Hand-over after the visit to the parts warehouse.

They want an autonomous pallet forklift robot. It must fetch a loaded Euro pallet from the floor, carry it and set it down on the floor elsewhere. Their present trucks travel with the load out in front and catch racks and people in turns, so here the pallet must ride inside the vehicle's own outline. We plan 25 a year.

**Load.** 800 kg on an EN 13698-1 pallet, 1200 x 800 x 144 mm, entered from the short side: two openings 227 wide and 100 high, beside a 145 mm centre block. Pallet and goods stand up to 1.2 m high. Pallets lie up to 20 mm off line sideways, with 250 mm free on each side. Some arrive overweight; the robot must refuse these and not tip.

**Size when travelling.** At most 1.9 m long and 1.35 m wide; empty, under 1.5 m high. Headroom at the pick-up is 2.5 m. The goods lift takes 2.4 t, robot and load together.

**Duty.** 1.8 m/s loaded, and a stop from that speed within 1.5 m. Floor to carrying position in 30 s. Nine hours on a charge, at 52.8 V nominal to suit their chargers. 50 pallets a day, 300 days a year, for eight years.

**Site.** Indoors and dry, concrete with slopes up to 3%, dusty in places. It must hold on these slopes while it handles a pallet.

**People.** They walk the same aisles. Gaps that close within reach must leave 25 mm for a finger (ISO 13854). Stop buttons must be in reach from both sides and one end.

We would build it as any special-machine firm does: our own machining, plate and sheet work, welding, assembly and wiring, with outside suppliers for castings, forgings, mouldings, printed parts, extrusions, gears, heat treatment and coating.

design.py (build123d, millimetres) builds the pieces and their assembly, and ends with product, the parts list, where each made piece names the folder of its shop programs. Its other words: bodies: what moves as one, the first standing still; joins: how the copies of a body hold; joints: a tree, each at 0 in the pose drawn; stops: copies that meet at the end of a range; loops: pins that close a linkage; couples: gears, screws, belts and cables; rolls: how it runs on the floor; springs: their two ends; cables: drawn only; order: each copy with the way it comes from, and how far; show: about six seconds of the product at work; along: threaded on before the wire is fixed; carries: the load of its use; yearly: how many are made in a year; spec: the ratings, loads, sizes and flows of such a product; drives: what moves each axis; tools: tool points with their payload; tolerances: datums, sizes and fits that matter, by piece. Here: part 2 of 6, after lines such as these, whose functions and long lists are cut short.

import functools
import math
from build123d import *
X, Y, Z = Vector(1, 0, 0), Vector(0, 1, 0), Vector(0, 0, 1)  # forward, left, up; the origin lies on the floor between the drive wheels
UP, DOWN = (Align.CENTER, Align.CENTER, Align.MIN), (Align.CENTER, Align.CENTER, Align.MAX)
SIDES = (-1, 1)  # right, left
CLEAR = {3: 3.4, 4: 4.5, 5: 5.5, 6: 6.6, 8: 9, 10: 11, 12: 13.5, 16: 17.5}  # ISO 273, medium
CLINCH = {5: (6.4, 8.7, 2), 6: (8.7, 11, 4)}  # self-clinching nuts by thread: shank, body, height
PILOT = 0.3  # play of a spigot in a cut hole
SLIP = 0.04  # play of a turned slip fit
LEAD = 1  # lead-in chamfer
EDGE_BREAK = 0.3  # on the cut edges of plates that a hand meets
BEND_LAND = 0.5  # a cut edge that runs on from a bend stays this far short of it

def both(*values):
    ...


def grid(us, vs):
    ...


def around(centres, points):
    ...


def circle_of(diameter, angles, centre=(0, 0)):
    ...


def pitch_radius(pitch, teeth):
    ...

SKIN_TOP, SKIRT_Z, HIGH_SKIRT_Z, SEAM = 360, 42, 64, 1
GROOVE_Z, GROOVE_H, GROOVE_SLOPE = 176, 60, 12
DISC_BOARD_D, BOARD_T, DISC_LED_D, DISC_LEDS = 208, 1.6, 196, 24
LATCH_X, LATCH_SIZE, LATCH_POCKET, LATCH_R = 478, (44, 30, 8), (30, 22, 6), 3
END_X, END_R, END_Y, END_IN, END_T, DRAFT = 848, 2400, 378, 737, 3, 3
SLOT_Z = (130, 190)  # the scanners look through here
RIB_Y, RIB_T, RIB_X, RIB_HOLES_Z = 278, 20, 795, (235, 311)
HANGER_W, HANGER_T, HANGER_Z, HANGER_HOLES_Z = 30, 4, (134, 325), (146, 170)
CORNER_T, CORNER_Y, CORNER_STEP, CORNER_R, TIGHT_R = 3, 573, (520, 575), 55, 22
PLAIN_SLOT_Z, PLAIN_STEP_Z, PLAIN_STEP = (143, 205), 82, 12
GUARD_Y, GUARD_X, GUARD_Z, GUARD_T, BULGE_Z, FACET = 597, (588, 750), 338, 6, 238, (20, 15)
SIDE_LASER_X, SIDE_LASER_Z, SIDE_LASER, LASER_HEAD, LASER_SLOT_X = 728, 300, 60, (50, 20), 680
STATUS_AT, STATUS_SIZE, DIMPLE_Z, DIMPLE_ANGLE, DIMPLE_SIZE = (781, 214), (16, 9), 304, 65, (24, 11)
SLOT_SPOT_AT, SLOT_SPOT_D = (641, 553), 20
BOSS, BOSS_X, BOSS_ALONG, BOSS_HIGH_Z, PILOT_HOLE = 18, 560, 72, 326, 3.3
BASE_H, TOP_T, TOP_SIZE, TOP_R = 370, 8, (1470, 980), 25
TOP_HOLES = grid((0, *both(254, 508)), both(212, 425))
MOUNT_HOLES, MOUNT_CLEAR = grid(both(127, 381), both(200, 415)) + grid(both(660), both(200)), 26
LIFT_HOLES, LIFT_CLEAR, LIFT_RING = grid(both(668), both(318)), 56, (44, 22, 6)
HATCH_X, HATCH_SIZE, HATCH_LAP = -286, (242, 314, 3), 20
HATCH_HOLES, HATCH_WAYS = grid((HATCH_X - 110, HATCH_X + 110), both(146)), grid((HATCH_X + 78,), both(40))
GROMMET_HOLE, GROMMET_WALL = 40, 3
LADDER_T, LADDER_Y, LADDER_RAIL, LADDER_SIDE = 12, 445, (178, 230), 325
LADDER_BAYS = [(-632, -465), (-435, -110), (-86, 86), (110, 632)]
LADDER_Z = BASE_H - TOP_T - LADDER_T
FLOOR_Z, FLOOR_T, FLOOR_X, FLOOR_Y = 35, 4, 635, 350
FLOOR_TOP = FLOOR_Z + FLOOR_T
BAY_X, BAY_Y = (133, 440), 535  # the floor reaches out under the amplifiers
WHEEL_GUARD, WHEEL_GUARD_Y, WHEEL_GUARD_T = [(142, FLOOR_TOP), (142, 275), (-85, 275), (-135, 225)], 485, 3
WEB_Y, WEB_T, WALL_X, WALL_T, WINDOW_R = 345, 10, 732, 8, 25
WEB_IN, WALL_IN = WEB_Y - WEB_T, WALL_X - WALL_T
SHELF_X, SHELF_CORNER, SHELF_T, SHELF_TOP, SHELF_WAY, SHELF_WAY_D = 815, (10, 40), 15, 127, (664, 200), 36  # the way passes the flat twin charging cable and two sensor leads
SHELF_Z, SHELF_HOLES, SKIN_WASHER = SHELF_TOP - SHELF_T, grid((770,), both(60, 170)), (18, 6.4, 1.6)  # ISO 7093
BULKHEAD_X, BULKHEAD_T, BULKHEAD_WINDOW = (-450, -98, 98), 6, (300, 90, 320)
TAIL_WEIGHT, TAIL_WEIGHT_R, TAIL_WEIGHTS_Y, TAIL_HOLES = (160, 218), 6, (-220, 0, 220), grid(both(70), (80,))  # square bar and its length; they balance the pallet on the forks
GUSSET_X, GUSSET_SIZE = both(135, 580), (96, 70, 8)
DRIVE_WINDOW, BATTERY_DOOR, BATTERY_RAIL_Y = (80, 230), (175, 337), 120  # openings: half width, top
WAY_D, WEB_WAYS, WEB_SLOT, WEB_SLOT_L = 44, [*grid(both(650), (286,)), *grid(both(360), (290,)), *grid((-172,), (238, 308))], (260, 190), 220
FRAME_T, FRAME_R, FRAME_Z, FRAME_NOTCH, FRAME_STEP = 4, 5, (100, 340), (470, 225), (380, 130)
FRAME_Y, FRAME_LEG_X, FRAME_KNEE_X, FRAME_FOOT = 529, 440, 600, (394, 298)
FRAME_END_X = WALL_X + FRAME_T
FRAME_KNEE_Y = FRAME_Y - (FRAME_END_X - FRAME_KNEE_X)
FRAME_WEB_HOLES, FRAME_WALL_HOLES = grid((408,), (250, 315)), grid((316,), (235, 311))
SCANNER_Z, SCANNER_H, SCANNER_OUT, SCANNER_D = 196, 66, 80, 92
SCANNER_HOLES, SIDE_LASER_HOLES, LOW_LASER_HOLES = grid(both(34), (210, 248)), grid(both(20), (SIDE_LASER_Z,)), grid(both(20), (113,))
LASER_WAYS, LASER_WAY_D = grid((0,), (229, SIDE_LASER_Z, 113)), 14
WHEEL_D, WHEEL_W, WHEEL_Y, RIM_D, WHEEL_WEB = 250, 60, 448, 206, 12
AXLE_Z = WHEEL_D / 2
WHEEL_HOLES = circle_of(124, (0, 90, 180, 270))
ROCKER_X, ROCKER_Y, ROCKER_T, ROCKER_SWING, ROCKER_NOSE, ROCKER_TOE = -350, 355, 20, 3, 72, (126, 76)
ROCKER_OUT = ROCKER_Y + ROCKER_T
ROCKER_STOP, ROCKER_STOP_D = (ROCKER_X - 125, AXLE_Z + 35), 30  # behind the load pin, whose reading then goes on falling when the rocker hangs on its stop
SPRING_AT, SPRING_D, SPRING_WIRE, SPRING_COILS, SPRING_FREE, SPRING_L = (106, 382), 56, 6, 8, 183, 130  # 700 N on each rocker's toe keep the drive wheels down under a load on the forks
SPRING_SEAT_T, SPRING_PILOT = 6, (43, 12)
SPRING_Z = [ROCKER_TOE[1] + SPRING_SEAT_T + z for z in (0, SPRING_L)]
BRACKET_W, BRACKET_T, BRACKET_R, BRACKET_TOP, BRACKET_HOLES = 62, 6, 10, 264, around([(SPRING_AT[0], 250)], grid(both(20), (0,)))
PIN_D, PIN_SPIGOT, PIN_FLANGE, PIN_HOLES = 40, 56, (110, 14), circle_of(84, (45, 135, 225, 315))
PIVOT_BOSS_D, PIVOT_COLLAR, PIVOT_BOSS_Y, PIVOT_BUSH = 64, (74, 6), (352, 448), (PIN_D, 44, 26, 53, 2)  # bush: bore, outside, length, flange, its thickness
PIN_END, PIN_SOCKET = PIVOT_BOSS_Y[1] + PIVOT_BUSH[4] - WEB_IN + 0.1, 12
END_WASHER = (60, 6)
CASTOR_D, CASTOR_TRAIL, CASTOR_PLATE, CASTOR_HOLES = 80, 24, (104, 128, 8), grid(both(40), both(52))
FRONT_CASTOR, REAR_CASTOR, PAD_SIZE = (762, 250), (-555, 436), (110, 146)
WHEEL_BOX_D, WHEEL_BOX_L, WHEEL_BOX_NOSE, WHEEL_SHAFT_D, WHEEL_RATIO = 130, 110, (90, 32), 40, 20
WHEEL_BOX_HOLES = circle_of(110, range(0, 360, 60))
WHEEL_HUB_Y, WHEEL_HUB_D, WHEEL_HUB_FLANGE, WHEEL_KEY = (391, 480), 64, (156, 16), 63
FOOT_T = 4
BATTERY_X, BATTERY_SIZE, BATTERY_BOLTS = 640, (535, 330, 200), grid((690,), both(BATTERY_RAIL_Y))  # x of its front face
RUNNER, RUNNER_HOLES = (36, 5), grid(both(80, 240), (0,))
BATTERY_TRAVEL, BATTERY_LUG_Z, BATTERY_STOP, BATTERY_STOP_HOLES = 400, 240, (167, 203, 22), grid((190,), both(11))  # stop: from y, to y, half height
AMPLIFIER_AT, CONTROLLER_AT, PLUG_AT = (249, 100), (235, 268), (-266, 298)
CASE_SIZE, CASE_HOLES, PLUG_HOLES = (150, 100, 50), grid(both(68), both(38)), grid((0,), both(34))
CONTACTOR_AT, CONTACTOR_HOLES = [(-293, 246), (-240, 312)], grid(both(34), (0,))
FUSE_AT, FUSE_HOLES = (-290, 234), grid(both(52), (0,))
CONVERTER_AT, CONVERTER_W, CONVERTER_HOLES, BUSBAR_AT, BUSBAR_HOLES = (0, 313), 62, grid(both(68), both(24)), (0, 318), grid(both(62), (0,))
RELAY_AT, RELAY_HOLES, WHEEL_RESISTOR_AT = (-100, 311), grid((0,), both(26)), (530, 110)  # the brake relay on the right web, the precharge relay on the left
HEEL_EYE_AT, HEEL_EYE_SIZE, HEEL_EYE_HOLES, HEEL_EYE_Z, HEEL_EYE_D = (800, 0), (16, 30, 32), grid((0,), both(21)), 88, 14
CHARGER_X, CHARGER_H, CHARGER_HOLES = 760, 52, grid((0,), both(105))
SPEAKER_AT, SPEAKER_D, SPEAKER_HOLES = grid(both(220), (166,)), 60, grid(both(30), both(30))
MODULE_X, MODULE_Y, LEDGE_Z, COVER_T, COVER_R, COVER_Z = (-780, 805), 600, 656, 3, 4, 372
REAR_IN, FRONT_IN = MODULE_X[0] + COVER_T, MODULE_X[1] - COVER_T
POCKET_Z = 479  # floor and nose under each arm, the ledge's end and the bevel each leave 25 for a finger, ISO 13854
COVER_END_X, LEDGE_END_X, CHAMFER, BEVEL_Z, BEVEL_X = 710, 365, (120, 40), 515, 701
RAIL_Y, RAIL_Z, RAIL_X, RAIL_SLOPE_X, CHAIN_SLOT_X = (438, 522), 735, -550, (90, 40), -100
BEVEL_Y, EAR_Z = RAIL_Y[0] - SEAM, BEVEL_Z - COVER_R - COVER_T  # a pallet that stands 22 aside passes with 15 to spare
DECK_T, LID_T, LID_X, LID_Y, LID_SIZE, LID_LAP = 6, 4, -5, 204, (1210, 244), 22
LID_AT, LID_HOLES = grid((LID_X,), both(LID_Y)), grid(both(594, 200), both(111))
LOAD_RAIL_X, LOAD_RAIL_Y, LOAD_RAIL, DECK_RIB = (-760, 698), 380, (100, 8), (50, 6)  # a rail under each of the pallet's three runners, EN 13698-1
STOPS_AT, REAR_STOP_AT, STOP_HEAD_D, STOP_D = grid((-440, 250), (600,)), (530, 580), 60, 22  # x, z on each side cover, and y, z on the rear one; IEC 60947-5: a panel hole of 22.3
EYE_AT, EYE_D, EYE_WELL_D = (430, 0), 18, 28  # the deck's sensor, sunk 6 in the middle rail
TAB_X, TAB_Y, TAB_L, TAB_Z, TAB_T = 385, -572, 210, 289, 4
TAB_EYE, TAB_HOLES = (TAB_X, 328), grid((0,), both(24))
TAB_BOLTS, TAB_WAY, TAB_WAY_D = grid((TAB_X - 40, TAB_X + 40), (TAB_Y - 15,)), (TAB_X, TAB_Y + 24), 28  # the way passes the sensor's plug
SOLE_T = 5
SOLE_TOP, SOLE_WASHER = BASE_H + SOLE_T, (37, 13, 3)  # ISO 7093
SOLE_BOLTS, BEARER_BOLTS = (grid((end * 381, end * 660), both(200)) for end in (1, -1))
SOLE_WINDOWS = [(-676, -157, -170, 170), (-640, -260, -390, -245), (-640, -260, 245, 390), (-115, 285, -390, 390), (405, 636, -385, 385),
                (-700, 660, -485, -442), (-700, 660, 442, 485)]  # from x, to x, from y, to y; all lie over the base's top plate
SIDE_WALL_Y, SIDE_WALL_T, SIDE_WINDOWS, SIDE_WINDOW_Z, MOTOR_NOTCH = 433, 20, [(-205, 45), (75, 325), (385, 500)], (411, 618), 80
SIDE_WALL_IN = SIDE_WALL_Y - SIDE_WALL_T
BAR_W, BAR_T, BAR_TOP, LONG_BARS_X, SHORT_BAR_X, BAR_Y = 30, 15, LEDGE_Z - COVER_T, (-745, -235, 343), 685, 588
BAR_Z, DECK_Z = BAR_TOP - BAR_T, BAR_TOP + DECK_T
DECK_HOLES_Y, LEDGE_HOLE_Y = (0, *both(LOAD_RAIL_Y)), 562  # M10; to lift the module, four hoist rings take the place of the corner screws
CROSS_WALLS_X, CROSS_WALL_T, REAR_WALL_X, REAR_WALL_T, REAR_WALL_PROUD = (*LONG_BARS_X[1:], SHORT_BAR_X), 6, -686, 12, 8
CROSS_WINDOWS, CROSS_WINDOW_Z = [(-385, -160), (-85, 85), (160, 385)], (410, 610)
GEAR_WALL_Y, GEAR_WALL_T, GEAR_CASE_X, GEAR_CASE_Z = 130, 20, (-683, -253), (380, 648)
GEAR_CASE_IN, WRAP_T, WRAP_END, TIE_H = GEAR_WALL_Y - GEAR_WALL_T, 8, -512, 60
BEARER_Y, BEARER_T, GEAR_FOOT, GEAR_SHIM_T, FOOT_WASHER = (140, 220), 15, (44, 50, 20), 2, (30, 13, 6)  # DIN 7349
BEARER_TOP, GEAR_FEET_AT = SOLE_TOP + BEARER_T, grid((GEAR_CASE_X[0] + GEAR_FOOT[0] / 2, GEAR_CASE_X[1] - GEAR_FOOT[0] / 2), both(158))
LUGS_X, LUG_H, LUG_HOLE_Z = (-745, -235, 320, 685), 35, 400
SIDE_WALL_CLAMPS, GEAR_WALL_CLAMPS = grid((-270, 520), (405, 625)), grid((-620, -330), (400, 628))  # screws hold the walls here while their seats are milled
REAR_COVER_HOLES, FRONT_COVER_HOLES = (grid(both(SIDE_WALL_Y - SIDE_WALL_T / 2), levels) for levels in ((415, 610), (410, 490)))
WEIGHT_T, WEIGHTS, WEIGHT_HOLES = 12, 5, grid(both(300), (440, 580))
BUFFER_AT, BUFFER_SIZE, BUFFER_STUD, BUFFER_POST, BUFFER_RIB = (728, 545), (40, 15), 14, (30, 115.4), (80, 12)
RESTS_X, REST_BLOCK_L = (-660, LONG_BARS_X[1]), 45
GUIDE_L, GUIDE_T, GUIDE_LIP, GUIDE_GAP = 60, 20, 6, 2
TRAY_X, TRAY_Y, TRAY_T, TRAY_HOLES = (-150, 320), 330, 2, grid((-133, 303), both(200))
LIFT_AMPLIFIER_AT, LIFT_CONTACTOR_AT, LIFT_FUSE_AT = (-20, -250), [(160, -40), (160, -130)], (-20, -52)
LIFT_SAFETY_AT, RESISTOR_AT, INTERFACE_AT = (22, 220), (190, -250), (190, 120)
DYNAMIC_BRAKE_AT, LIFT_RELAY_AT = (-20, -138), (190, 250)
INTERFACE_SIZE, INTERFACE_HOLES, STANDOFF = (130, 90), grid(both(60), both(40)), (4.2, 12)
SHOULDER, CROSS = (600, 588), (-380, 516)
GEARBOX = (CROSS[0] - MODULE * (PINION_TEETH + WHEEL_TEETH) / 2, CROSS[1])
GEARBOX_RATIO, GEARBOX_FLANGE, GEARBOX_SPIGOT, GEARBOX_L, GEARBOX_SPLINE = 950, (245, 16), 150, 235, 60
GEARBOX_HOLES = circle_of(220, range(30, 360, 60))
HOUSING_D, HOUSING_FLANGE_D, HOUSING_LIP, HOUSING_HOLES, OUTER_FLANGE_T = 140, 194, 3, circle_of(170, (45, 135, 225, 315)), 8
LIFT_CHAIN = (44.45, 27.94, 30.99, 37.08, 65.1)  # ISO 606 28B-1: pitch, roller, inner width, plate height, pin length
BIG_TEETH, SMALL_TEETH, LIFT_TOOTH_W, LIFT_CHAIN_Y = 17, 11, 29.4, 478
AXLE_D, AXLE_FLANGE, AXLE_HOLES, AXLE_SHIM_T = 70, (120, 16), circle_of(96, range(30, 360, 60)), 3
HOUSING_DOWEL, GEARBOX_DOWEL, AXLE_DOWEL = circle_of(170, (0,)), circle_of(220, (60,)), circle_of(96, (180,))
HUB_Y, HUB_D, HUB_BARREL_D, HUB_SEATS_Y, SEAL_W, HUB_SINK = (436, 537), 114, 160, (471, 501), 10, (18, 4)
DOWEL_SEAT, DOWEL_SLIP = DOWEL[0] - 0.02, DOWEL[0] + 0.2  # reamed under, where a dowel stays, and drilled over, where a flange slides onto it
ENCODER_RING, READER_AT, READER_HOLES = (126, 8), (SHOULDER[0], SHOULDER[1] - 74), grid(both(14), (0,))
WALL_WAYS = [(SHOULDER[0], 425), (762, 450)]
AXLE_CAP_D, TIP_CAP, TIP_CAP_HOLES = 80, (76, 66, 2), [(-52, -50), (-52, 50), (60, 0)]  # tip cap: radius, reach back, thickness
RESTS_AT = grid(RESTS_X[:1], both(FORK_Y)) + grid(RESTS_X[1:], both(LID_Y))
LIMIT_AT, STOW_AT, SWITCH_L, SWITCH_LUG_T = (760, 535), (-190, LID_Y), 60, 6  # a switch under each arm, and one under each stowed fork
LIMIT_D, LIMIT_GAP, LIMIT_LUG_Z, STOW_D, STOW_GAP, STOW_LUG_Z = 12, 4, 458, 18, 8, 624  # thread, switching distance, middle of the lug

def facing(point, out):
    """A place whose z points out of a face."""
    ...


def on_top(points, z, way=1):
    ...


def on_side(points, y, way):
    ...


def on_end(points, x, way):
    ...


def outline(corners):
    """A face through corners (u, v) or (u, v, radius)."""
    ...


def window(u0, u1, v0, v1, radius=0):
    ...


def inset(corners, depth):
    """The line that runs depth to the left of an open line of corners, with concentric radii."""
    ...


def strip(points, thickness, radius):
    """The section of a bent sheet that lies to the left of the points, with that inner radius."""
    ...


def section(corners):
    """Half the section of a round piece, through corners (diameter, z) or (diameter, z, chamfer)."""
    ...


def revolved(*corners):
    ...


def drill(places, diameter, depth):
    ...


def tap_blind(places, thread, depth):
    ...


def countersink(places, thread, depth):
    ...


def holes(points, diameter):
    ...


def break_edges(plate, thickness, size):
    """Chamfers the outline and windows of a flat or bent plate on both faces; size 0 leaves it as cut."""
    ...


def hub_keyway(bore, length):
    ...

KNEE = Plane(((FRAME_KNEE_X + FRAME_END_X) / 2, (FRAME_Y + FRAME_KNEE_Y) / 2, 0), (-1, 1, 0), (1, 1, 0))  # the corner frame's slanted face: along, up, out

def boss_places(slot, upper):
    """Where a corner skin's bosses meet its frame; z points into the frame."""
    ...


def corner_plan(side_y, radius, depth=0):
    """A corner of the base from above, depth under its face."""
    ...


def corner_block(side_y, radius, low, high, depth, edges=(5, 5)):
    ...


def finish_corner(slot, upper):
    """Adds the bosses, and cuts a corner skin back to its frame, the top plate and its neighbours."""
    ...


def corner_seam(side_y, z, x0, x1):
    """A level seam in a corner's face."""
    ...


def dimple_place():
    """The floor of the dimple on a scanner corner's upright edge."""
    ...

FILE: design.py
def make_upper_scanner_corner():
    with BuildPart() as facets:  # the ledge slopes up to the wall at both ends of the guard
        for x0, x1 in ((GUARD_X[0] - FACET[0], GUARD_X[0]), (GUARD_X[1], END_X)):
            extrude(Plane.YZ.offset(x0) * outline([(CORNER_Y - 1, BULGE_Z - 1), (GUARD_Y + 1, BULGE_Z - 1), (CORNER_Y - 1, BULGE_Z + FACET[1])]), x1 - x0)
        extrude(corner_plan(GUARD_Y, CORNER_R), BASE_H, mode=Mode.INTERSECT)
    with BuildPart() as guard:  # the side laser's head stands in the slot behind it, and scans an upright plane along the robot's flank
        extrude(Plane.XZ.offset(1 - CORNER_Y) * outline([(GUARD_X[0], BULGE_Z - 1), (GUARD_X[1], BULGE_Z - 1), (GUARD_X[1], GUARD_Z, 22), (GUARD_X[0], GUARD_Z, 10)]), GUARD_Y, dir=Y)
        extrude(corner_plan(GUARD_Y, CORNER_R), BASE_H, mode=Mode.INTERSECT)
    with BuildPart() as skin:
        add(corner_block(CORNER_Y, TIGHT_R, SLOT_Z[1] + 20, SKIN_TOP, 0, (0, 5)))
        add(corner_block(GUARD_Y, CORNER_R, SLOT_Z[1], BULGE_Z, 0, (5, 0)))
        add(guard.part)
        add(corner_block(CORNER_Y, TIGHT_R, SLOT_Z[1] + 20, SKIN_TOP, CORNER_T, (0, 5)), mode=Mode.SUBTRACT)
        add(corner_block(GUARD_Y, CORNER_R, SLOT_Z[1], BULGE_Z, CORNER_T, (5, 0)), mode=Mode.SUBTRACT)
        extrude(Plane.XY.offset(BULGE_Z - CORNER_T) * window(GUARD_X[0] + 34, LASER_SLOT_X - GUARD_T, CORNER_Y - 5, GUARD_Y - GUARD_T), GUARD_Z - BULGE_Z, mode=Mode.SUBTRACT)
        extrude(Plane.XY.offset(BULGE_Z) * window(LASER_SLOT_X, END_X, CORNER_Y, GUARD_Y - GUARD_T), BASE_H, mode=Mode.SUBTRACT)
        extrude(Plane.XZ.offset(-CORNER_Y) * window(LASER_SLOT_X, SIDE_LASER_X + SIDE_LASER / 2, *(SIDE_LASER_Z + half for half in both(SIDE_LASER / 2))), 2 * CORNER_T, mode=Mode.SUBTRACT)
        corner_seam(GUARD_Y, BULGE_Z + GUARD_T, GUARD_X[0], GUARD_X[1])
        with BuildSketch(*on_side([STATUS_AT], GUARD_Y, 1)):  # the scanner's status lamp shows here
            RectangleRounded(*STATUS_SIZE, 1)
        extrude(amount=-30, mode=Mode.SUBTRACT)
        add(facets.part)
        with Locations(dimple_place()):  # its screw blanks the hole through which the side laser is aimed
            Cylinder(DIMPLE_SIZE[1] / 2 - 0.5, 10, align=DOWN)
        with BuildSketch(dimple_place()):
            SlotOverall(*DIMPLE_SIZE, rotation=110)
        extrude(amount=CORNER_T, mode=Mode.SUBTRACT)
        drill([dimple_place()], PILOT_HOLE, 10)
        with BuildSketch(Plane.XY.offset(SLOT_Z[1])):  # the skin slides on past the scanner's hood
            with Locations(KNEE.from_local_coords((0, 0, SCANNER_OUT / 2))):
                SlotCenterToCenter(SCANNER_OUT, SCANNER_D + 4, rotation=45)
        extrude(amount=CORNER_T, mode=Mode.SUBTRACT)
        finish_corner(SLOT_Z, True)
        mirror(about=Plane.XZ, mode=Mode.REPLACE)
    return skin.part


def make_lower_scanner_corner():
    with BuildPart() as skin:
        add(corner_block(GUARD_Y, CORNER_R, HIGH_SKIRT_Z, SLOT_Z[0], 0, (0, 5)))
        add(corner_block(GUARD_Y, CORNER_R, 0, SLOT_Z[0], CORNER_T, (0, 5)), mode=Mode.SUBTRACT)
        drill(on_top([SLOT_SPOT_AT], SLOT_Z[0]), SLOT_SPOT_D, CORNER_T / 2)
        finish_corner(SLOT_Z, False)
        mirror(about=Plane.XZ, mode=Mode.REPLACE)
    return skin.part


# ---- Chassis of the base; plates that stand upright are drawn in x, z or y, z
CASE_SCREWS = around([AMPLIFIER_AT, CONTROLLER_AT], CASE_HOLES) + around([RELAY_AT], RELAY_HOLES)
RIGHT_SCREWS = around([PLUG_AT], PLUG_HOLES) + around([FUSE_AT], FUSE_HOLES) + around([CONVERTER_AT], CONVERTER_HOLES)
LEFT_SCREWS, INNER_SCREWS = around(CONTACTOR_AT, CONTACTOR_HOLES) + around([BUSBAR_AT], BUSBAR_HOLES), around([WHEEL_RESISTOR_AT], CASE_HOLES)
TAIL_SCREWS = around(grid(TAIL_WEIGHTS_Y, (0,)), TAIL_HOLES)
PIVOT = (ROCKER_X, AXLE_Z)


def paired(points):
    """Each point, and its mirror image across u = 0."""
    return [(side * u, v) for side in SIDES for u, v in points]


def make_floor(edge_break=EDGE_BREAK):
    with BuildPart() as floor:
        with BuildSketch():
            RectangleRounded(2 * FLOOR_X, 2 * FLOOR_Y, 4)
            add(window(*BAY_X, *both(BAY_Y), 4))
        extrude(amount=FLOOR_T)
        break_edges(floor, FLOOR_T, edge_break)
    return floor.part


def make_wheel_guard():
    """Keeps what the tyre throws from the electrics beside and above it."""
    with BuildPart() as guard:
        extrude(strip(WHEEL_GUARD, WHEEL_GUARD_T, FRAME_R), WHEEL_GUARD_Y - WEB_Y)
    return guard.part


def make_web():
    with BuildPart() as web:
        with BuildSketch():
            add(window(-WALL_IN, WALL_IN, SHELF_TOP, LADDER_Z))
            add(window(-FLOOR_X, FLOOR_X, FLOOR_TOP, SHELF_TOP))
            add(window(-DRIVE_WINDOW[0], DRIVE_WINDOW[0], 0, DRIVE_WINDOW[1], WINDOW_R), mode=Mode.SUBTRACT)
            holes(WEB_WAYS, WAY_D)
            with Locations(WEB_SLOT):
                SlotOverall(WEB_SLOT_L, WAY_D, mode=Mode.SUBTRACT)
            holes([PIVOT], PIN_SPIGOT + PILOT)
            holes(around([PIVOT], PIN_HOLES), 10)
            holes([ROCKER_STOP], 12)
            holes(paired(FRAME_WEB_HOLES) + BRACKET_HOLES, 8)
            holes(CASE_SCREWS + RIGHT_SCREWS + LEFT_SCREWS + INNER_SCREWS, 5)
        extrude(amount=WEB_T)
    return web.part


def make_shelf(edge_break=EDGE_BREAK):
    with BuildPart() as shelf:
        with BuildSketch():
            edge = [(FLOOR_X, WEB_Y), (SHELF_X - SHELF_CORNER[0], WEB_Y), (SHELF_X, WEB_Y - SHELF_CORNER[1])]
            add(outline(edge + [(x, -y) for x, y in edge[::-1]]))
            holes(around(grid(FRONT_CASTOR[:1], both(FRONT_CASTOR[1])), CASTOR_HOLES), 10)
            holes(SHELF_HOLES + around([(CHARGER_X, 0)], CHARGER_HOLES), 6)
            holes(BATTERY_BOLTS, 8)
            holes(around([HEEL_EYE_AT], HEEL_EYE_HOLES), 4)
            holes([SHELF_WAY], SHELF_WAY_D)
        extrude(amount=SHELF_T)
        break_edges(shelf, SHELF_T, edge_break)
    return shelf.part


def make_toe_plate():
    with BuildPart() as plate:
        with BuildSketch():
            add(window(-WEB_IN, WEB_IN, FLOOR_TOP, SHELF_TOP))
            holes(TAIL_SCREWS, CLEAR[12])
        extrude(amount=BULKHEAD_T)
    return plate.part


def make_tail_weight():
    side, length = TAIL_WEIGHT
    with BuildPart() as weight:
        extrude(Plane.XZ * window(0, side, FLOOR_TOP, FLOOR_TOP + side, TAIL_WEIGHT_R), length / 2, both=True)
        tap_blind(on_end(TAIL_HOLES, 0, -1), 12, 24)
    return weight.part


def make_battery_rail():
    with BuildPart() as rail:
        extrude(window(BULKHEAD_X[-1] + BULKHEAD_T / 2, FLOOR_X - BULKHEAD_T, FLOOR_TOP, SHELF_TOP), BULKHEAD_T / 2, both=True)
    return rail.part


def make_battery_runner():
    with BuildPart() as runner:
        with BuildSketch():
            RectangleRounded(BATTERY_SIZE[0] - 10, RUNNER[0], 10)
        extrude(amount=RUNNER[1])
        countersink(on_top(RUNNER_HOLES, RUNNER[1]), 4, RUNNER[1])
    return runner.part


def make_battery_stop():
    """A screw head on the battery's flank meets it while the battery's middle is still over the shelf; it comes off for lifting out."""
    with BuildPart() as stop:
        with BuildSketch():
            add(window(*BATTERY_STOP[:2], *both(BATTERY_STOP[2]), 4))
            holes(BATTERY_STOP_HOLES, CLEAR[6])
        extrude(amount=FOOT_T / 2, both=True)
    return stop.part


def make_end_wall():
    with BuildPart() as wall:
        with BuildSketch():
            add(window(-WEB_Y, WEB_Y, SHELF_TOP, LADDER_Z))
            add(window(*both(BATTERY_DOOR[0]), 0, BATTERY_DOOR[1], 8), mode=Mode.SUBTRACT)
            holes(SPEAKER_AT, SPEAKER_D)
            holes(around(SPEAKER_AT, SPEAKER_HOLES), 4)
            holes(paired(FRAME_WALL_HOLES), 8)
            holes(grid(both(RIB_Y), HANGER_HOLES_Z) + paired(around([(0, BATTERY_LUG_Z)], BATTERY_STOP_HOLES)), 6)
            holes(grid(both(RIB_Y), RIB_HOLES_Z), 11)  # room for the rib screws' heads
        extrude(amount=WALL_T)
    return wall.part


def make_bulkhead():
    with BuildPart() as bulkhead:
        with BuildSketch():
            add(window(-WEB_IN, WEB_IN, FLOOR_TOP, LADDER_Z))
            add(window(-BULKHEAD_WINDOW[0], *BULKHEAD_WINDOW, WINDOW_R), mode=Mode.SUBTRACT)
        extrude(amount=BULKHEAD_T)
    return bulkhead.part


def make_gusset():
    reach, height, thickness = GUSSET_SIZE
    with BuildPart() as gusset:
        extrude(outline([(0, 0), (reach, 0), (reach, 12), (12, height), (0, height)]), thickness / 2, both=True)
    return gusset.part


def make_ladder():
    with BuildPart() as ladder:
        with BuildSketch():
            RectangleRounded(2 * WALL_X, 2 * LADDER_Y, 10)
            for bay in LADDER_BAYS:
                for span in ((-LADDER_SIDE, -LADDER_RAIL[1]), both(LADDER_RAIL[0]), (LADDER_RAIL[1], LADDER_SIDE)):
                    add(window(*bay, *span, 10), mode=Mode.SUBTRACT)
            holes(TOP_HOLES, 8)
            holes(MOUNT_HOLES, 12)
            holes(LIFT_HOLES, 20)
        extrude(amount=LADDER_T)
    return ladder.part


def make_lifting_ring():
    """The seat of an M20 eye bolt."""
    with BuildPart() as seat:
        with BuildSketch():
            Circle(LIFT_RING[0] / 2)
            holes([(0, 0)], LIFT_RING[1])
        extrude(amount=LIFT_RING[2])
    return seat.part


def make_top_plate():
    with BuildPart() as plate:
        with BuildSketch():
            RectangleRounded(*TOP_SIZE, TOP_R)
            with Locations((HATCH_X, 0)):
                RectangleRounded(HATCH_SIZE[0] - 2 * HATCH_LAP, HATCH_SIZE[1] - 2 * HATCH_LAP, 10, mode=Mode.SUBTRACT)
            holes(MOUNT_HOLES, MOUNT_CLEAR)
            holes(LIFT_HOLES, LIFT_CLEAR)
            holes(HATCH_HOLES, 4)
        extrude(amount=TOP_T)
        countersink(on_top(TOP_HOLES, TOP_T), 8, TOP_T)
    return plate.part


def make_hatch():
    with BuildPart() as hatch:
        with BuildSketch():
            with Locations((HATCH_X, 0)):
                RectangleRounded(*HATCH_SIZE[:2], 12)
            holes(HATCH_WAYS, GROMMET_HOLE)
        extrude(amount=HATCH_SIZE[2])
        countersink(on_top(HATCH_HOLES, HATCH_SIZE[2]), 4, HATCH_SIZE[2])
    return hatch.part


def on_knee(points, out=0):
    return [facing(KNEE.from_local_coords((along, z, out)), KNEE.z_dir) for along, z in points]


def inside_frame(places):
    """The same places on a corner frame's inner face."""
    return [place * Pos(0, 0, FRAME_T) for place in places]


def bend_corner_frame(slot):
    low, high = FRAME_Z
    line = [(FRAME_END_X, FRAME_FOOT[1]), (FRAME_END_X, FRAME_KNEE_Y), (FRAME_KNEE_X, FRAME_Y), (FRAME_LEG_X, FRAME_Y), (FRAME_LEG_X, WEB_Y + FRAME_T), (FRAME_FOOT[0], WEB_Y + FRAME_T)]
    extrude(Plane.XY.offset(low) * strip(line, FRAME_T, FRAME_R), high - low)
    extrude(window(0, FRAME_KNEE_X, 0, FRAME_NOTCH[0]), FRAME_NOTCH[1], mode=Mode.SUBTRACT)  # the rocker passes here
    extrude(window(WALL_IN, END_X, 0, FRAME_STEP[0]), FRAME_STEP[1], mode=Mode.SUBTRACT)
    drill(on_side(FRAME_WEB_HOLES, WEB_Y + FRAME_T, 1) + on_end(FRAME_WALL_HOLES, FRAME_END_X, 1), CLEAR[8], FRAME_T)
    drill(on_side([(LATCH_X, GROOVE_Z)], FRAME_Y, 1), CLINCH[6][0], FRAME_T)
    drill(inside_frame(boss_places(slot, True) + boss_places(slot, False)), CLEAR[4], FRAME_T)


def make_corner_frame(edge_break=EDGE_BREAK):
    with BuildPart() as frame:
        bend_corner_frame(PLAIN_SLOT_Z)
        break_edges(frame, FRAME_T, edge_break)
    return frame.part


def make_scanner_frame(edge_break=EDGE_BREAK):
    with BuildPart() as frame:
        bend_corner_frame(SLOT_Z)
        drill(on_knee(SCANNER_HOLES + SIDE_LASER_HOLES + LOW_LASER_HOLES), CLEAR[5], FRAME_T)
        drill(on_knee(LASER_WAYS), LASER_WAY_D, FRAME_T)
        mirror(about=Plane.XZ, mode=Mode.REPLACE)
        break_edges(frame, FRAME_T, edge_break)
    return frame.part


# ---- Rockers and wheel hubs
def make_rocker_plate(edge_break=EDGE_BREAK):
    back, step = (REAR_CASTOR[0] + half for half in both(PAD_SIZE[0] / 2))
    nose, (toe, seat), top = ROCKER_NOSE, ROCKER_TOE, SHELF_TOP + GUSSET_SIZE[1] + 3
    with BuildPart() as plate:
        with BuildSketch():
            add(outline([(toe, AXLE_Z - nose, 12), (toe, seat), (nose, seat, 5), (nose, AXLE_Z + nose, 60), (back + 35, top, 20), (back, top - 35), (back, SHELF_TOP),
                         (step, SHELF_TOP), (step, SHELF_Z), (step + 60, 70, 40), (-nose, AXLE_Z - nose, 100)]))
            holes([(0, AXLE_Z)], WHEEL_BOX_NOSE[0] + PILOT)
            holes(around([(0, AXLE_Z)], WHEEL_BOX_HOLES), CLEAR[8])
            holes([PIVOT], PIVOT_BOSS_D + PILOT)
            holes([ROCKER_STOP], round(ROCKER_STOP_D + 2 * math.dist(PIVOT, ROCKER_STOP) * math.sin(math.radians(ROCKER_SWING)), 1))
        extrude(amount=ROCKER_T)
        break_edges(plate, ROCKER_T, edge_break)
    return plate.part


def sleeve(outside, bore, length, lead=LEAD):
    return revolved((bore, 0, lead), (outside, 0, lead / 2), (outside, length, lead / 2), (bore, length, lead))


def make_pivot_boss(stock=0):
    """Its collar squares it on the rocker plate; stock: what is left on the bore's diameter until it is welded."""
    bore, lead, length = PIVOT_BUSH[1] - stock, LEAD + stock / 2, PIVOT_BOSS_Y[1] - PIVOT_BOSS_Y[0]
    (collar, width), face = PIVOT_COLLAR, ROCKER_OUT - PIVOT_BOSS_Y[0]
    return revolved((bore, 0, lead), (PIVOT_BOSS_D, 0, LEAD / 2), (PIVOT_BOSS_D, face), (collar, face), (collar, face + width), (PIVOT_BOSS_D, face + width),
                    (PIVOT_BOSS_D, length, LEAD / 2), (bore, length, lead))


def make_rocker_spring():
    return ring(SPRING_D, SPRING_D - 2 * SPRING_WIRE, 0, SPRING_L)


def make_spring_seat():
    """An M8 rod through both seats draws the spring down while its bracket is screwed on."""
    pilot, height = SPRING_PILOT
    return revolved((CLEAR[8], -SPRING_SEAT_T), (SPRING_D, -SPRING_SEAT_T), (SPRING_D, 0), (pilot, 0), (pilot, height, 2 * LEAD), (CLEAR[8], height))


def make_spring_bracket():
    """Drawn in y, z from the web's face and the spring's upper seat."""
    reach, top = SPRING_AT[1] - WEB_Y, BRACKET_TOP - SPRING_Z[1]
    with BuildPart() as bracket:
        extrude(Plane.YZ * strip([(0, top), (0, SPRING_SEAT_T), (reach + SPRING_D / 2 + 5, SPRING_SEAT_T)], BRACKET_T, BRACKET_R), BRACKET_W / 2, both=True)
        drill(on_side(around([(-SPRING_AT[0], -SPRING_Z[1])], BRACKET_HOLES), BRACKET_T, 1) + on_top([(0, reach)], SPRING_SEAT_T + BRACKET_T), CLEAR[8], BRACKET_T)
    return bracket.part


def make_stop_sleeve():
    return sleeve(ROCKER_STOP_D, CLEAR[12], ROCKER_OUT + 2 - WEB_Y, 0.6)


def make_castor_pad(edge_break=EDGE_BREAK):
    with BuildPart() as pad:
        with BuildSketch():
            add(window(*both(PAD_SIZE[0] / 2), ROCKER_Y - REAR_CASTOR[1], ROCKER_Y - REAR_CASTOR[1] + PAD_SIZE[1]))
            holes(CASTOR_HOLES, 10)
        extrude(amount=SHELF_T)
        break_edges(pad, SHELF_T, edge_break)
    return pad.part


def make_pivot_pin():
    """A bought load pin: what it carries is the reserve against tipping."""
    shoulder, end = PIVOT_BOSS_Y[0] - PIVOT_BUSH[4] - WEB_IN - 0.1, PIN_END
    with BuildPart() as pin:
        revolve(section([(0, -PIN_FLANGE[1]), (PIN_FLANGE[0], -PIN_FLANGE[1], LEAD), (PIN_FLANGE[0], 0), (PIN_SPIGOT, 0), (PIN_SPIGOT, shoulder, LEAD / 2),
                         (PIN_D - SLIP, shoulder), (PIN_D - SLIP, end, LEAD), (0, end)]), Axis.Z)
        drill(on_top(PIN_HOLES, 0), CLEAR[10], PIN_FLANGE[1])
        drill(on_top([(0, 0)], end), 16, 30)
        with Locations((0, 0, -PIN_FLANGE[1])):
            Cylinder(6, PIN_SOCKET, align=DOWN)
    return pin.part


def washer(diameter, thickness):
    with BuildPart() as disc:
        with BuildSketch():
            Circle(diameter / 2)
            holes([(0, 0)], CLEAR[16])
        extrude(amount=thickness)
    return disc.part


def make_end_washer():
    return washer(*END_WASHER)


def make_wheel_hub():
    length, face = WHEEL_HUB_Y[1] - WHEEL_HUB_Y[0], WHEEL_Y - WHEEL_WEB / 2 - WHEEL_HUB_Y[0]
    flange, back, pilot = WHEEL_HUB_FLANGE[0], face - WHEEL_HUB_FLANGE[1], WHEEL_HUB_D - 2 * SLIP
    with BuildPart() as hub:
        revolve(section([(WHEEL_SHAFT_D, 0, LEAD), (WHEEL_HUB_D, 0, LEAD), (WHEEL_HUB_D, back), (flange, back, LEAD), (flange, face, LEAD), (pilot, face), (pilot, length, LEAD),
                         (WHEEL_SHAFT_D, length, LEAD)]), Axis.Z)
        drill(on_top(WHEEL_HOLES, face), 12, WHEEL_HUB_FLANGE[1])
        hub_keyway(WHEEL_SHAFT_D, length)
    return hub.part


# ---- Lift module: frame
TRAY_SCREWS = (around([LIFT_AMPLIFIER_AT, LIFT_SAFETY_AT, RESISTOR_AT, DYNAMIC_BRAKE_AT], CASE_HOLES) + around(LIFT_CONTACTOR_AT, CONTACTOR_HOLES)
               + around([LIFT_FUSE_AT], FUSE_HOLES) + around([LIFT_RELAY_AT], RELAY_HOLES))
BARS_X = (*LONG_BARS_X, SHORT_BAR_X)
DECK_SCREWS = grid(BARS_X, DECK_HOLES_Y)
WING_Y = MODULE_Y - COVER_T
COVER_LINE = [circle_of(2 * CHAMFER[0], [-CHAMFER[1]], (COVER_END_X, MODULE_Y))[0], (COVER_END_X, MODULE_Y), (LEDGE_END_X, MODULE_Y)]  # the left cover's nose, from above


def behind_chamfer(y):
    """Where the inner face of the cover's nose reaches y."""
    return inset(COVER_LINE, COVER_T)[1][0] + (WING_Y - y) / math.tan(math.radians(CHAMFER[1]))


def make_sole(edge_break=EDGE_BREAK):
    with BuildPart() as sole:
        with BuildSketch():
            knee = behind_chamfer(WING_Y) - COVER_R
            edge = [(REAR_IN, WING_Y), (knee, WING_Y), (FRONT_IN, WING_Y - (FRONT_IN - knee) * math.tan(math.radians(CHAMFER[1])))]
            add(outline(edge + [(x, -y) for x, y in edge[::-1]]))
            for span in SOLE_WINDOWS:
                add(window(*span, 10), mode=Mode.SUBTRACT)
            holes(SOLE_BOLTS + BEARER_BOLTS, CLEAR[12])
            holes(TRAY_HOLES, 5)
            holes(TAB_BOLTS, 6)
            holes([TAB_WAY], TAB_WAY_D)
        extrude(amount=SOLE_T)
        break_edges(sole, SOLE_T, edge_break)
    return sole.part


def bar_notch(x):
    return window(x - (BAR_W + PILOT) / 2, x + (BAR_W + PILOT) / 2, BAR_Z, DECK_Z)


def make_side_wall(stock=0):
    """stock: what the laser leaves on the diameters of its two seats."""
    bevel = inset([(MODULE_X[1], COVER_Z), (MODULE_X[1], BEVEL_Z), (BEVEL_X, DECK_Z)], COVER_T + SEAM)
    with BuildPart() as wall:
        with BuildSketch():
            add(window(REAR_WALL_X, FRONT_IN, SOLE_TOP, BAR_TOP))
            add(outline([(FRONT_IN + 1, bevel[1][1] - 2), (FRONT_IN + 1, DECK_Z), bevel[2], bevel[1]]), mode=Mode.SUBTRACT)
            for x in LONG_BARS_X[1:]:
                add(bar_notch(x), mode=Mode.SUBTRACT)
            add(window(GEARBOX[0] - MOTOR_NOTCH, GEARBOX[0] + MOTOR_NOTCH, GEARBOX[1] - MOTOR_NOTCH, RAIL_Z, 60), mode=Mode.SUBTRACT)
            for span in SIDE_WINDOWS:
                add(window(*span, *SIDE_WINDOW_Z, WINDOW_R), mode=Mode.SUBTRACT)
            holes([CROSS], HOUSING_D - stock)
            holes(around([CROSS], HOUSING_HOLES), 8)
            holes([SHOULDER], AXLE_D - stock)
            holes(around([SHOULDER], AXLE_HOLES), 12)
            holes(around([CROSS], HOUSING_DOWEL) + around([SHOULDER], AXLE_DOWEL), DOWEL_SEAT)
            holes(around([READER_AT], READER_HOLES), 4)
            holes(WALL_WAYS, WAY_D)
            holes(SIDE_WALL_CLAMPS, CLEAR[6])
        extrude(amount=SIDE_WALL_T)
        tap_blind(on_end([(z, SIDE_WALL_T / 2) for y, z in FRONT_COVER_HOLES if y > 0], FRONT_IN, 1), 6, 14)
    return wall.part


def make_wall_tail():
    """Carries the side wall on behind the rear wall."""
    with BuildPart() as tail:
        with BuildSketch():
            add(window(REAR_IN, REAR_WALL_X - REAR_WALL_T, SOLE_TOP, BAR_TOP))
            add(bar_notch(LONG_BARS_X[0]), mode=Mode.SUBTRACT)
        extrude(amount=SIDE_WALL_T)
        tap_blind(on_end([(z, SIDE_WALL_T / 2) for y, z in REAR_COVER_HOLES if y > 0], REAR_IN, -1), 6, 14)
    return tail.part

def make_gear_wall(stock=0):
    """Two of them, the wrap, the tie and four feet are welded up as the gear case; stock: what the laser leaves on the diameters of its seats."""
    with BuildPart() as wall:
        with BuildSketch():
            add(window(*GEAR_CASE_X, *GEAR_CASE_Z))
            holes([CROSS], HOUSING_D - stock)
            holes(around([CROSS], HOUSING_HOLES), CLEAR[12])
            holes([GEARBOX], GEARBOX_SPIGOT - stock)
            holes(around([GEARBOX], GEARBOX_HOLES), 12)
            holes(around([CROSS], HOUSING_DOWEL) + around([GEARBOX], GEARBOX_DOWEL), DOWEL_SEAT)
            holes(GEAR_WALL_CLAMPS, CLEAR[6])
        extrude(amount=GEAR_WALL_T)
    return wall.part


def make_gear_wrap():
    """Closes the case round the pinion, whose overhang would twist a lone wall."""
    rear, (low, high) = GEAR_CASE_X[0], GEAR_CASE_Z
    with BuildPart() as wrap:
        extrude(strip([(WRAP_END, high), (rear, high), (rear, low), (WRAP_END, low)], WRAP_T, 2 * WRAP_T), GEAR_CASE_IN, both=True)
    return wrap.part


def make_gear_tie():
    with BuildPart() as tie:
        extrude(window(*both(GEAR_CASE_IN), GEAR_CASE_Z[0], GEAR_CASE_Z[0] + TIE_H), WRAP_T)
    return tie.part


def gear_foot(width, thickness):
    """Its wide hole lets the case be shifted 2 each way."""
    with BuildPart() as foot:
        with BuildSketch():
            outer = GEAR_WALL_Y + GEAR_FOOT[1] - GEAR_FEET_AT[1][1]
            add(window(*both(GEAR_FOOT[0] / 2), outer - width, outer))
            holes([(0, 0)], CLEAR[16])
        extrude(amount=thickness)
    return foot.part


def make_gear_foot():
    return gear_foot(*GEAR_FOOT[1:])


def make_gear_shim():
    """Cut from the thickness, 0.5 to 4, at which a test bar slides through all four seats of the cross shafts."""
    return gear_foot(GEAR_WALL_Y + GEAR_FOOT[1] - BEARER_Y[0], GEAR_SHIM_T)


def make_bearer():
    """Carries the gear case; two of the screws that hold the module on the base pass through it."""
    with BuildPart() as bearer:
        with BuildSketch():
            add(window(REAR_WALL_X, CROSS_WALLS_X[0] - CROSS_WALL_T / 2, *BEARER_Y))
            holes(BEARER_BOLTS[1::2], CLEAR[12])
            holes(GEAR_FEET_AT[1::2], 12)
        extrude(amount=BEARER_T / 2, both=True)
    return bearer.part


def make_cross_wall():
    with BuildPart() as wall:
        with BuildSketch():
            add(window(-SIDE_WALL_IN, SIDE_WALL_IN, SOLE_TOP, BAR_Z))
            for span in CROSS_WINDOWS:
                add(window(*span, *CROSS_WINDOW_Z, WINDOW_R), mode=Mode.SUBTRACT)
        extrude(amount=CROSS_WALL_T)
    return wall.part


def make_rear_wall():
    with BuildPart() as wall:
        with BuildSketch():
            add(window(*both(SIDE_WALL_Y + REAR_WALL_PROUD), SOLE_TOP, BAR_TOP))
            holes(WEIGHT_HOLES, 10)
        extrude(amount=REAR_WALL_T)
    return wall.part


def make_counterweight():
    with BuildPart() as weight:
        with BuildSketch():
            add(window(3 - SIDE_WALL_IN, SIDE_WALL_IN - 3, SOLE_TOP, BAR_Z - 3, 12))
        extrude(amount=WEIGHT_T)
        countersink(on_top(WEIGHT_HOLES, 0, -1), 10, WEIGHT_T)
    return weight.part


def deck_bar(half, *tapped):
    """tapped: (thread, its places along the bar), beside those for the deck."""
    with BuildPart() as bar:
        Box(BAR_W, 2 * half, BAR_T, align=DOWN)
        for thread, places in ((10, DECK_HOLES_Y), *tapped):
            drill(on_top(grid((0,), places), 0), thread, BAR_T)
    return bar.part


def make_long_bar():
    """One pattern of holes serves all three: ledges, fork rests and chain guides."""
    return deck_bar(BAR_Y, (6, both(LEDGE_HOLE_Y)), (8, both(LID_Y)), (5, both(LIFT_CHAIN_Y)))


def make_short_bar():
    return deck_bar(SIDE_WALL_IN)


def make_rest_block():
    with BuildPart() as block:
        Box(REST_BLOCK_L, BAR_W, BAR_T, align=(Align.MIN, Align.CENTER, Align.MAX))
        drill(on_top([(RESTS_X[0] - REAR_WALL_X, 0)], 0), 8, BAR_T)
    return block.part


def guide_top(x):
    """The height of a chain guide over its bar, x ahead of the bar's middle."""
    big, small = (pitch_radius(LIFT_CHAIN[0], teeth) for teeth in (BIG_TEETH, SMALL_TEETH))
    span = Vector(SHOULDER) - Vector(CROSS)
    slope = math.atan2(span.Y, span.X) + math.asin((big - small) / span.length)
    return round(SHOULDER[1] + (big - LIFT_CHAIN[1] / 2 - GUIDE_GAP) / math.cos(slope) + (LONG_BARS_X[-1] + x - SHOULDER[0]) * math.tan(slope) - BAR_TOP, 1)


GUIDE_SEAT = 5  # the screw's head lies this high over the bar, in a notch under the rollers


def make_chain_guide():
    """Straddles the front bar; when the lift chain's upper run is slack, its rollers ride here and its plates clear the bar."""
    half, ramp, bar = GUIDE_L / 2, GUIDE_L / 2 - 6, (BAR_W + PILOT) / 2
    with BuildPart() as guide:
        extrude(outline([(-half, -GUIDE_LIP), (-bar, -GUIDE_LIP), (-bar, 0), (bar, 0), (bar, -GUIDE_LIP), (half, -GUIDE_LIP), (half, guide_top(ramp) - 3), (ramp, guide_top(ramp), 10),
                         (6, guide_top(6)), (6, GUIDE_SEAT), (-6, GUIDE_SEAT), (-6, guide_top(-6)), (-ramp, guide_top(-ramp), 10), (-half, guide_top(-ramp) - 3)]), GUIDE_T / 2, both=True)
        drill(on_side([(0, 0)], GUIDE_SEAT, 1), CLEAR[5], GUIDE_SEAT)
    return guide.part


def make_cover_lug():
    with BuildPart() as lug:
        Box(BAR_W, BAR_T, LUG_H, align=UP)
        drill(on_side([(0, LUG_HOLE_Z - SOLE_TOP)], BAR_T / 2, 1), 6, BAR_T)
    return lug.part


def post(diameter, length, thread, depth):
    with BuildPart() as body:
        Cylinder(diameter / 2, length, align=UP)
        tap_blind(on_top([(0, 0)], length), thread, depth)
    return body.part


def make_buffer_post():
    return post(*BUFFER_POST, 8, BUFFER_STUD + 3)


def make_buffer_rib():
    """Carries the buffer's post on the side wall."""
    with BuildPart() as rib:
        extrude(window(SIDE_WALL_Y, BUFFER_AT[1] - BUFFER_POST[0] / 2, SOLE_TOP, SOLE_TOP + BUFFER_RIB[0]), BUFFER_RIB[1] / 2, both=True)
    return rib.part


def make_limit_lug():
    """Saddles on the buffer's post."""
    x, y = LIMIT_AT
    with BuildPart() as lug:
        with BuildSketch():
            add(outline([(BUFFER_AT[0] + 10, y - LIMIT_D), (x + LIMIT_D, y - LIMIT_D, LIMIT_D - 1), (x + LIMIT_D, y + LIMIT_D, LIMIT_D - 1), (BUFFER_AT[0] + 10, y + LIMIT_D)]))
            holes([BUFFER_AT], BUFFER_POST[0])
            holes([LIMIT_AT], LIMIT_D + PILOT)
        extrude(amount=SWITCH_LUG_T / 2, both=True)
    return lug.part


def make_stow_lug():
    with BuildPart() as lug:
        with BuildSketch():
            add(window(CROSS_WALLS_X[0] + CROSS_WALL_T / 2 - STOW_AT[0], STOW_D, *both(STOW_D)))
            holes([(0, 0)], STOW_D + PILOT)
        extrude(amount=SWITCH_LUG_T / 2, both=True)
    return lug.part


def make_sensor_tab():
    with BuildPart() as tab:
        extrude(Plane.YZ.offset(TAB_X) * strip([(TAB_Y + TAB_T, TAB_Z), (TAB_Y + TAB_T, BASE_H), (-WING_Y, BASE_H)], TAB_T, TAB_T), TAB_L / 2, both=True)
        fillet(tab.edges().filter_by(Axis.Y).group_by(Axis.Z)[0], 8)
        drill(on_side(around([TAB_EYE], TAB_HOLES), TAB_Y, -1), 4, TAB_T)
        drill(on_side([TAB_EYE], TAB_Y, -1), LASER_WAY_D, TAB_T)
        drill(on_top(TAB_BOLTS, BASE_H), CLEAR[6], TAB_T)
    return tab.part


def make_tray():
    with BuildPart() as tray:
        with BuildSketch():
            add(window(*TRAY_X, -TRAY_Y, TRAY_Y, 10))
            holes(TRAY_HOLES, CLEAR[5])
            holes(TRAY_SCREWS, CLINCH[5][0])
            holes(around([INTERFACE_AT], INTERFACE_HOLES), STANDOFF[0])
        extrude(amount=TRAY_T)
    return tray.part


def make_interface_board():
    with BuildPart() as board:
        with BuildSketch():
            RectangleRounded(*INTERFACE_SIZE, 3)
            holes(INTERFACE_HOLES, 3.2)
        extrude(amount=BOARD_T)
    return board.part


# ---- Lift module: deck, rails and covers
RAIL_LINE = [(MODULE_X[1], EAR_Z + SEAM), (MODULE_X[1], DECK_Z), (MODULE_X[1] - RAIL_SLOPE_X[1], RAIL_Z), (RAIL_X + RAIL_SLOPE_X[0], RAIL_Z), (RAIL_X, DECK_Z)]
RAIL_IN, RAIL_OUT = RAIL_Y[0] + COVER_T, RAIL_Y[1] - COVER_T
POCKET_X, POCKET_Y, DECK_END = LEDGE_END_X - COVER_T, RAIL_Y[1] + SEAM, BEVEL_X - COVER_T


def make_deck(edge_break=EDGE_BREAK):
    with BuildPart() as deck:
        with BuildSketch():
            add(window(REAR_IN, RAIL_X, *both(RAIL_Y[1])))
            add(window(RAIL_X, CHAIN_SLOT_X, *both(RAIL_OUT)))
            add(window(CHAIN_SLOT_X, DECK_END, *both(RAIL_IN)))
            with Locations(*LID_AT):
                RectangleRounded(*(size - 2 * LID_LAP for size in LID_SIZE), 10, mode=Mode.SUBTRACT)
            holes(around(LID_AT, LID_HOLES), 5)
            holes(RESTS_AT[:2], BUFFER_SIZE[0] + 4)
            holes(DECK_SCREWS, CLEAR[10])
            holes([EYE_AT], EYE_D + PILOT)
        extrude(amount=DECK_T)
        break_edges(deck, DECK_T, edge_break)
    return deck.part


def make_deck_rib():
    """Under the middle rail, where the pallet's middle block stands between two bars."""
    with BuildPart() as rib:
        extrude(window(LONG_BARS_X[1] + BAR_W, LONG_BARS_X[2] - BAR_W, BAR_TOP - DECK_RIB[0], BAR_TOP), DECK_RIB[1] / 2, both=True)
    return rib.part


def make_load_rail(edge_break=EDGE_BREAK):
    width, thickness = LOAD_RAIL
    with BuildPart() as rail:
        extrude(window(*LOAD_RAIL_X, *both(width / 2), 10), thickness)
        countersink(on_top(grid(BARS_X, (0,)), thickness), 10, thickness)
        break_edges(rail, thickness, edge_break)
    return rail.part


def make_middle_rail(edge_break=EDGE_BREAK):
    with BuildPart() as rail:
        add(make_load_rail(edge_break))
        drill(on_top([EYE_AT], LOAD_RAIL[1]), EYE_WELL_D, LOAD_RAIL[1])
    return rail.part


def rail_side():
    """Ahead of the deck it reaches down beside the bevel."""
    lap = [(DECK_END, DECK_Z), (DECK_END, BAR_Z), (FRONT_IN - 15, RAIL_LINE[0][1])]
    return outline([RAIL_LINE[0], *((*corner, COVER_R + COVER_T) for corner in RAIL_LINE[1:-1]), RAIL_LINE[-1], *lap])


def make_inner_rail_wall(edge_break=EDGE_BREAK):
    with BuildPart() as wall:
        extrude(rail_side(), COVER_T)
        break_edges(wall, COVER_T, edge_break)
    return wall.part


def make_outer_rail_wall(edge_break=EDGE_BREAK):
    with BuildPart() as wall:
        with BuildSketch():
            add(rail_side())
            add(window(RAIL_X, FRONT_IN, BAR_TOP, DECK_Z))
            add(window(POCKET_X, FRONT_IN, POCKET_Z + 2, BAR_TOP))
            add(window(POCKET_X, behind_chamfer(RAIL_Y[1]) - COVER_T, POCKET_Z - COVER_T, BAR_TOP))
            with Locations((SHOULDER[0], SHOULDER[1] - HUB_BARREL_D / 2)):
                SlotCenterToCenter(HUB_BARREL_D, HUB_BARREL_D + 6, rotation=90, mode=Mode.SUBTRACT)
        extrude(amount=COVER_T)
        break_edges(wall, COVER_T, edge_break)
    return wall.part


def make_rail_top(edge_break=EDGE_BREAK):
    def short_of(end, corner):  # its square-cut end stands on the deck with its lower edge
        run = Vector(corner) - Vector(end)
        return tuple(Vector(end) + run.normalized() * COVER_T * abs(run.X / run.Y))[:2]

    with BuildPart() as top:
        extrude(strip([*RAIL_LINE[:-1], short_of(RAIL_LINE[-1], RAIL_LINE[-2])], COVER_T, COVER_R), RAIL_OUT - RAIL_IN)
        break_edges(top, COVER_T, edge_break)
    return top.part


def make_lid(edge_break=EDGE_BREAK):
    with BuildPart() as lid:
        with BuildSketch():
            RectangleRounded(*LID_SIZE, 10)
            holes([(RESTS_X[1] - LID_X, 0)], BUFFER_SIZE[0] + 4)
            holes([(STOW_AT[0] - LID_X, 0)], STOW_D + 4)
        extrude(amount=LID_T)
        countersink(on_top(LID_HOLES, LID_T), 5, LID_T)
        break_edges(lid, LID_T, edge_break)
    return lid.part


def make_left_cover(edge_break=EDGE_BREAK):
    bend, turn = COVER_R + COVER_T, math.radians(CHAMFER[1])
    with BuildPart() as cover:
        extrude(Plane.YZ.offset(REAR_IN) * strip([(MODULE_Y, COVER_Z), (MODULE_Y, LEDGE_Z), (RAIL_Y[1] + SEAM, LEDGE_Z)], COVER_T, COVER_R), LEDGE_END_X - REAR_IN)
        extrude(Plane.XY.offset(COVER_Z) * strip(COVER_LINE, COVER_T, COVER_R), POCKET_Z - COVER_Z)
        end, top = COVER_END_X - bend * math.tan(turn / 2) - BEND_LAND, LEDGE_Z - bend - BEND_LAND
        extrude(Plane.XZ.offset(-MODULE_Y) * outline([(LEDGE_END_X, POCKET_Z), (end, POCKET_Z), (end, top, 25), (LEDGE_END_X, top)]), COVER_T)
        drill(on_side([SHOULDER], MODULE_Y, 1), AXLE_CAP_D + 6, COVER_T)
        drill(on_side(STOPS_AT, MODULE_Y, 1), STOP_D + PILOT, COVER_T)
        drill(on_side(grid(LUGS_X, (LUG_HOLE_Z,)), MODULE_Y, 1) + on_top(grid(LONG_BARS_X, (LEDGE_HOLE_Y,)), LEDGE_Z), CLEAR[6], COVER_T)
        break_edges(cover, COVER_T, edge_break)
    return cover.part


def make_right_cover(edge_break=EDGE_BREAK):
    with BuildPart() as cover:
        mirror(make_left_cover(edge_break), about=Plane.XZ)
    return cover.part


def make_pocket_floor():
    """With the pocket wall, it shuts the arm's pocket off from the chains; it slides in round the buffer's post and the limit switch."""
    nose = POCKET_Y + COVER_T
    with BuildPart() as floor:
        with BuildSketch():
            add(outline([(POCKET_X, POCKET_Y), (behind_chamfer(nose), POCKET_Y), (behind_chamfer(nose), nose), (behind_chamfer(WING_Y), WING_Y, 2 * COVER_R), (POCKET_X, WING_Y)]))
            for (x, y), diameter in ((BUFFER_AT, BUFFER_POST[0]), (LIMIT_AT, LIMIT_D)):
                with Locations((x, y - BUFFER_SIZE[0] / 2)):
                    SlotCenterToCenter(BUFFER_SIZE[0], diameter + 4, rotation=90, mode=Mode.SUBTRACT)
        extrude(amount=COVER_T / 2, both=True)
    return floor.part


def make_pocket_wall():
    with BuildPart() as wall:
        extrude(outline([(POCKET_Y, POCKET_Z), (WING_Y, POCKET_Z), (WING_Y, BAR_TOP, 2 * COVER_R), (POCKET_Y, BAR_TOP)]), COVER_T / 2, both=True)
    return wall.part
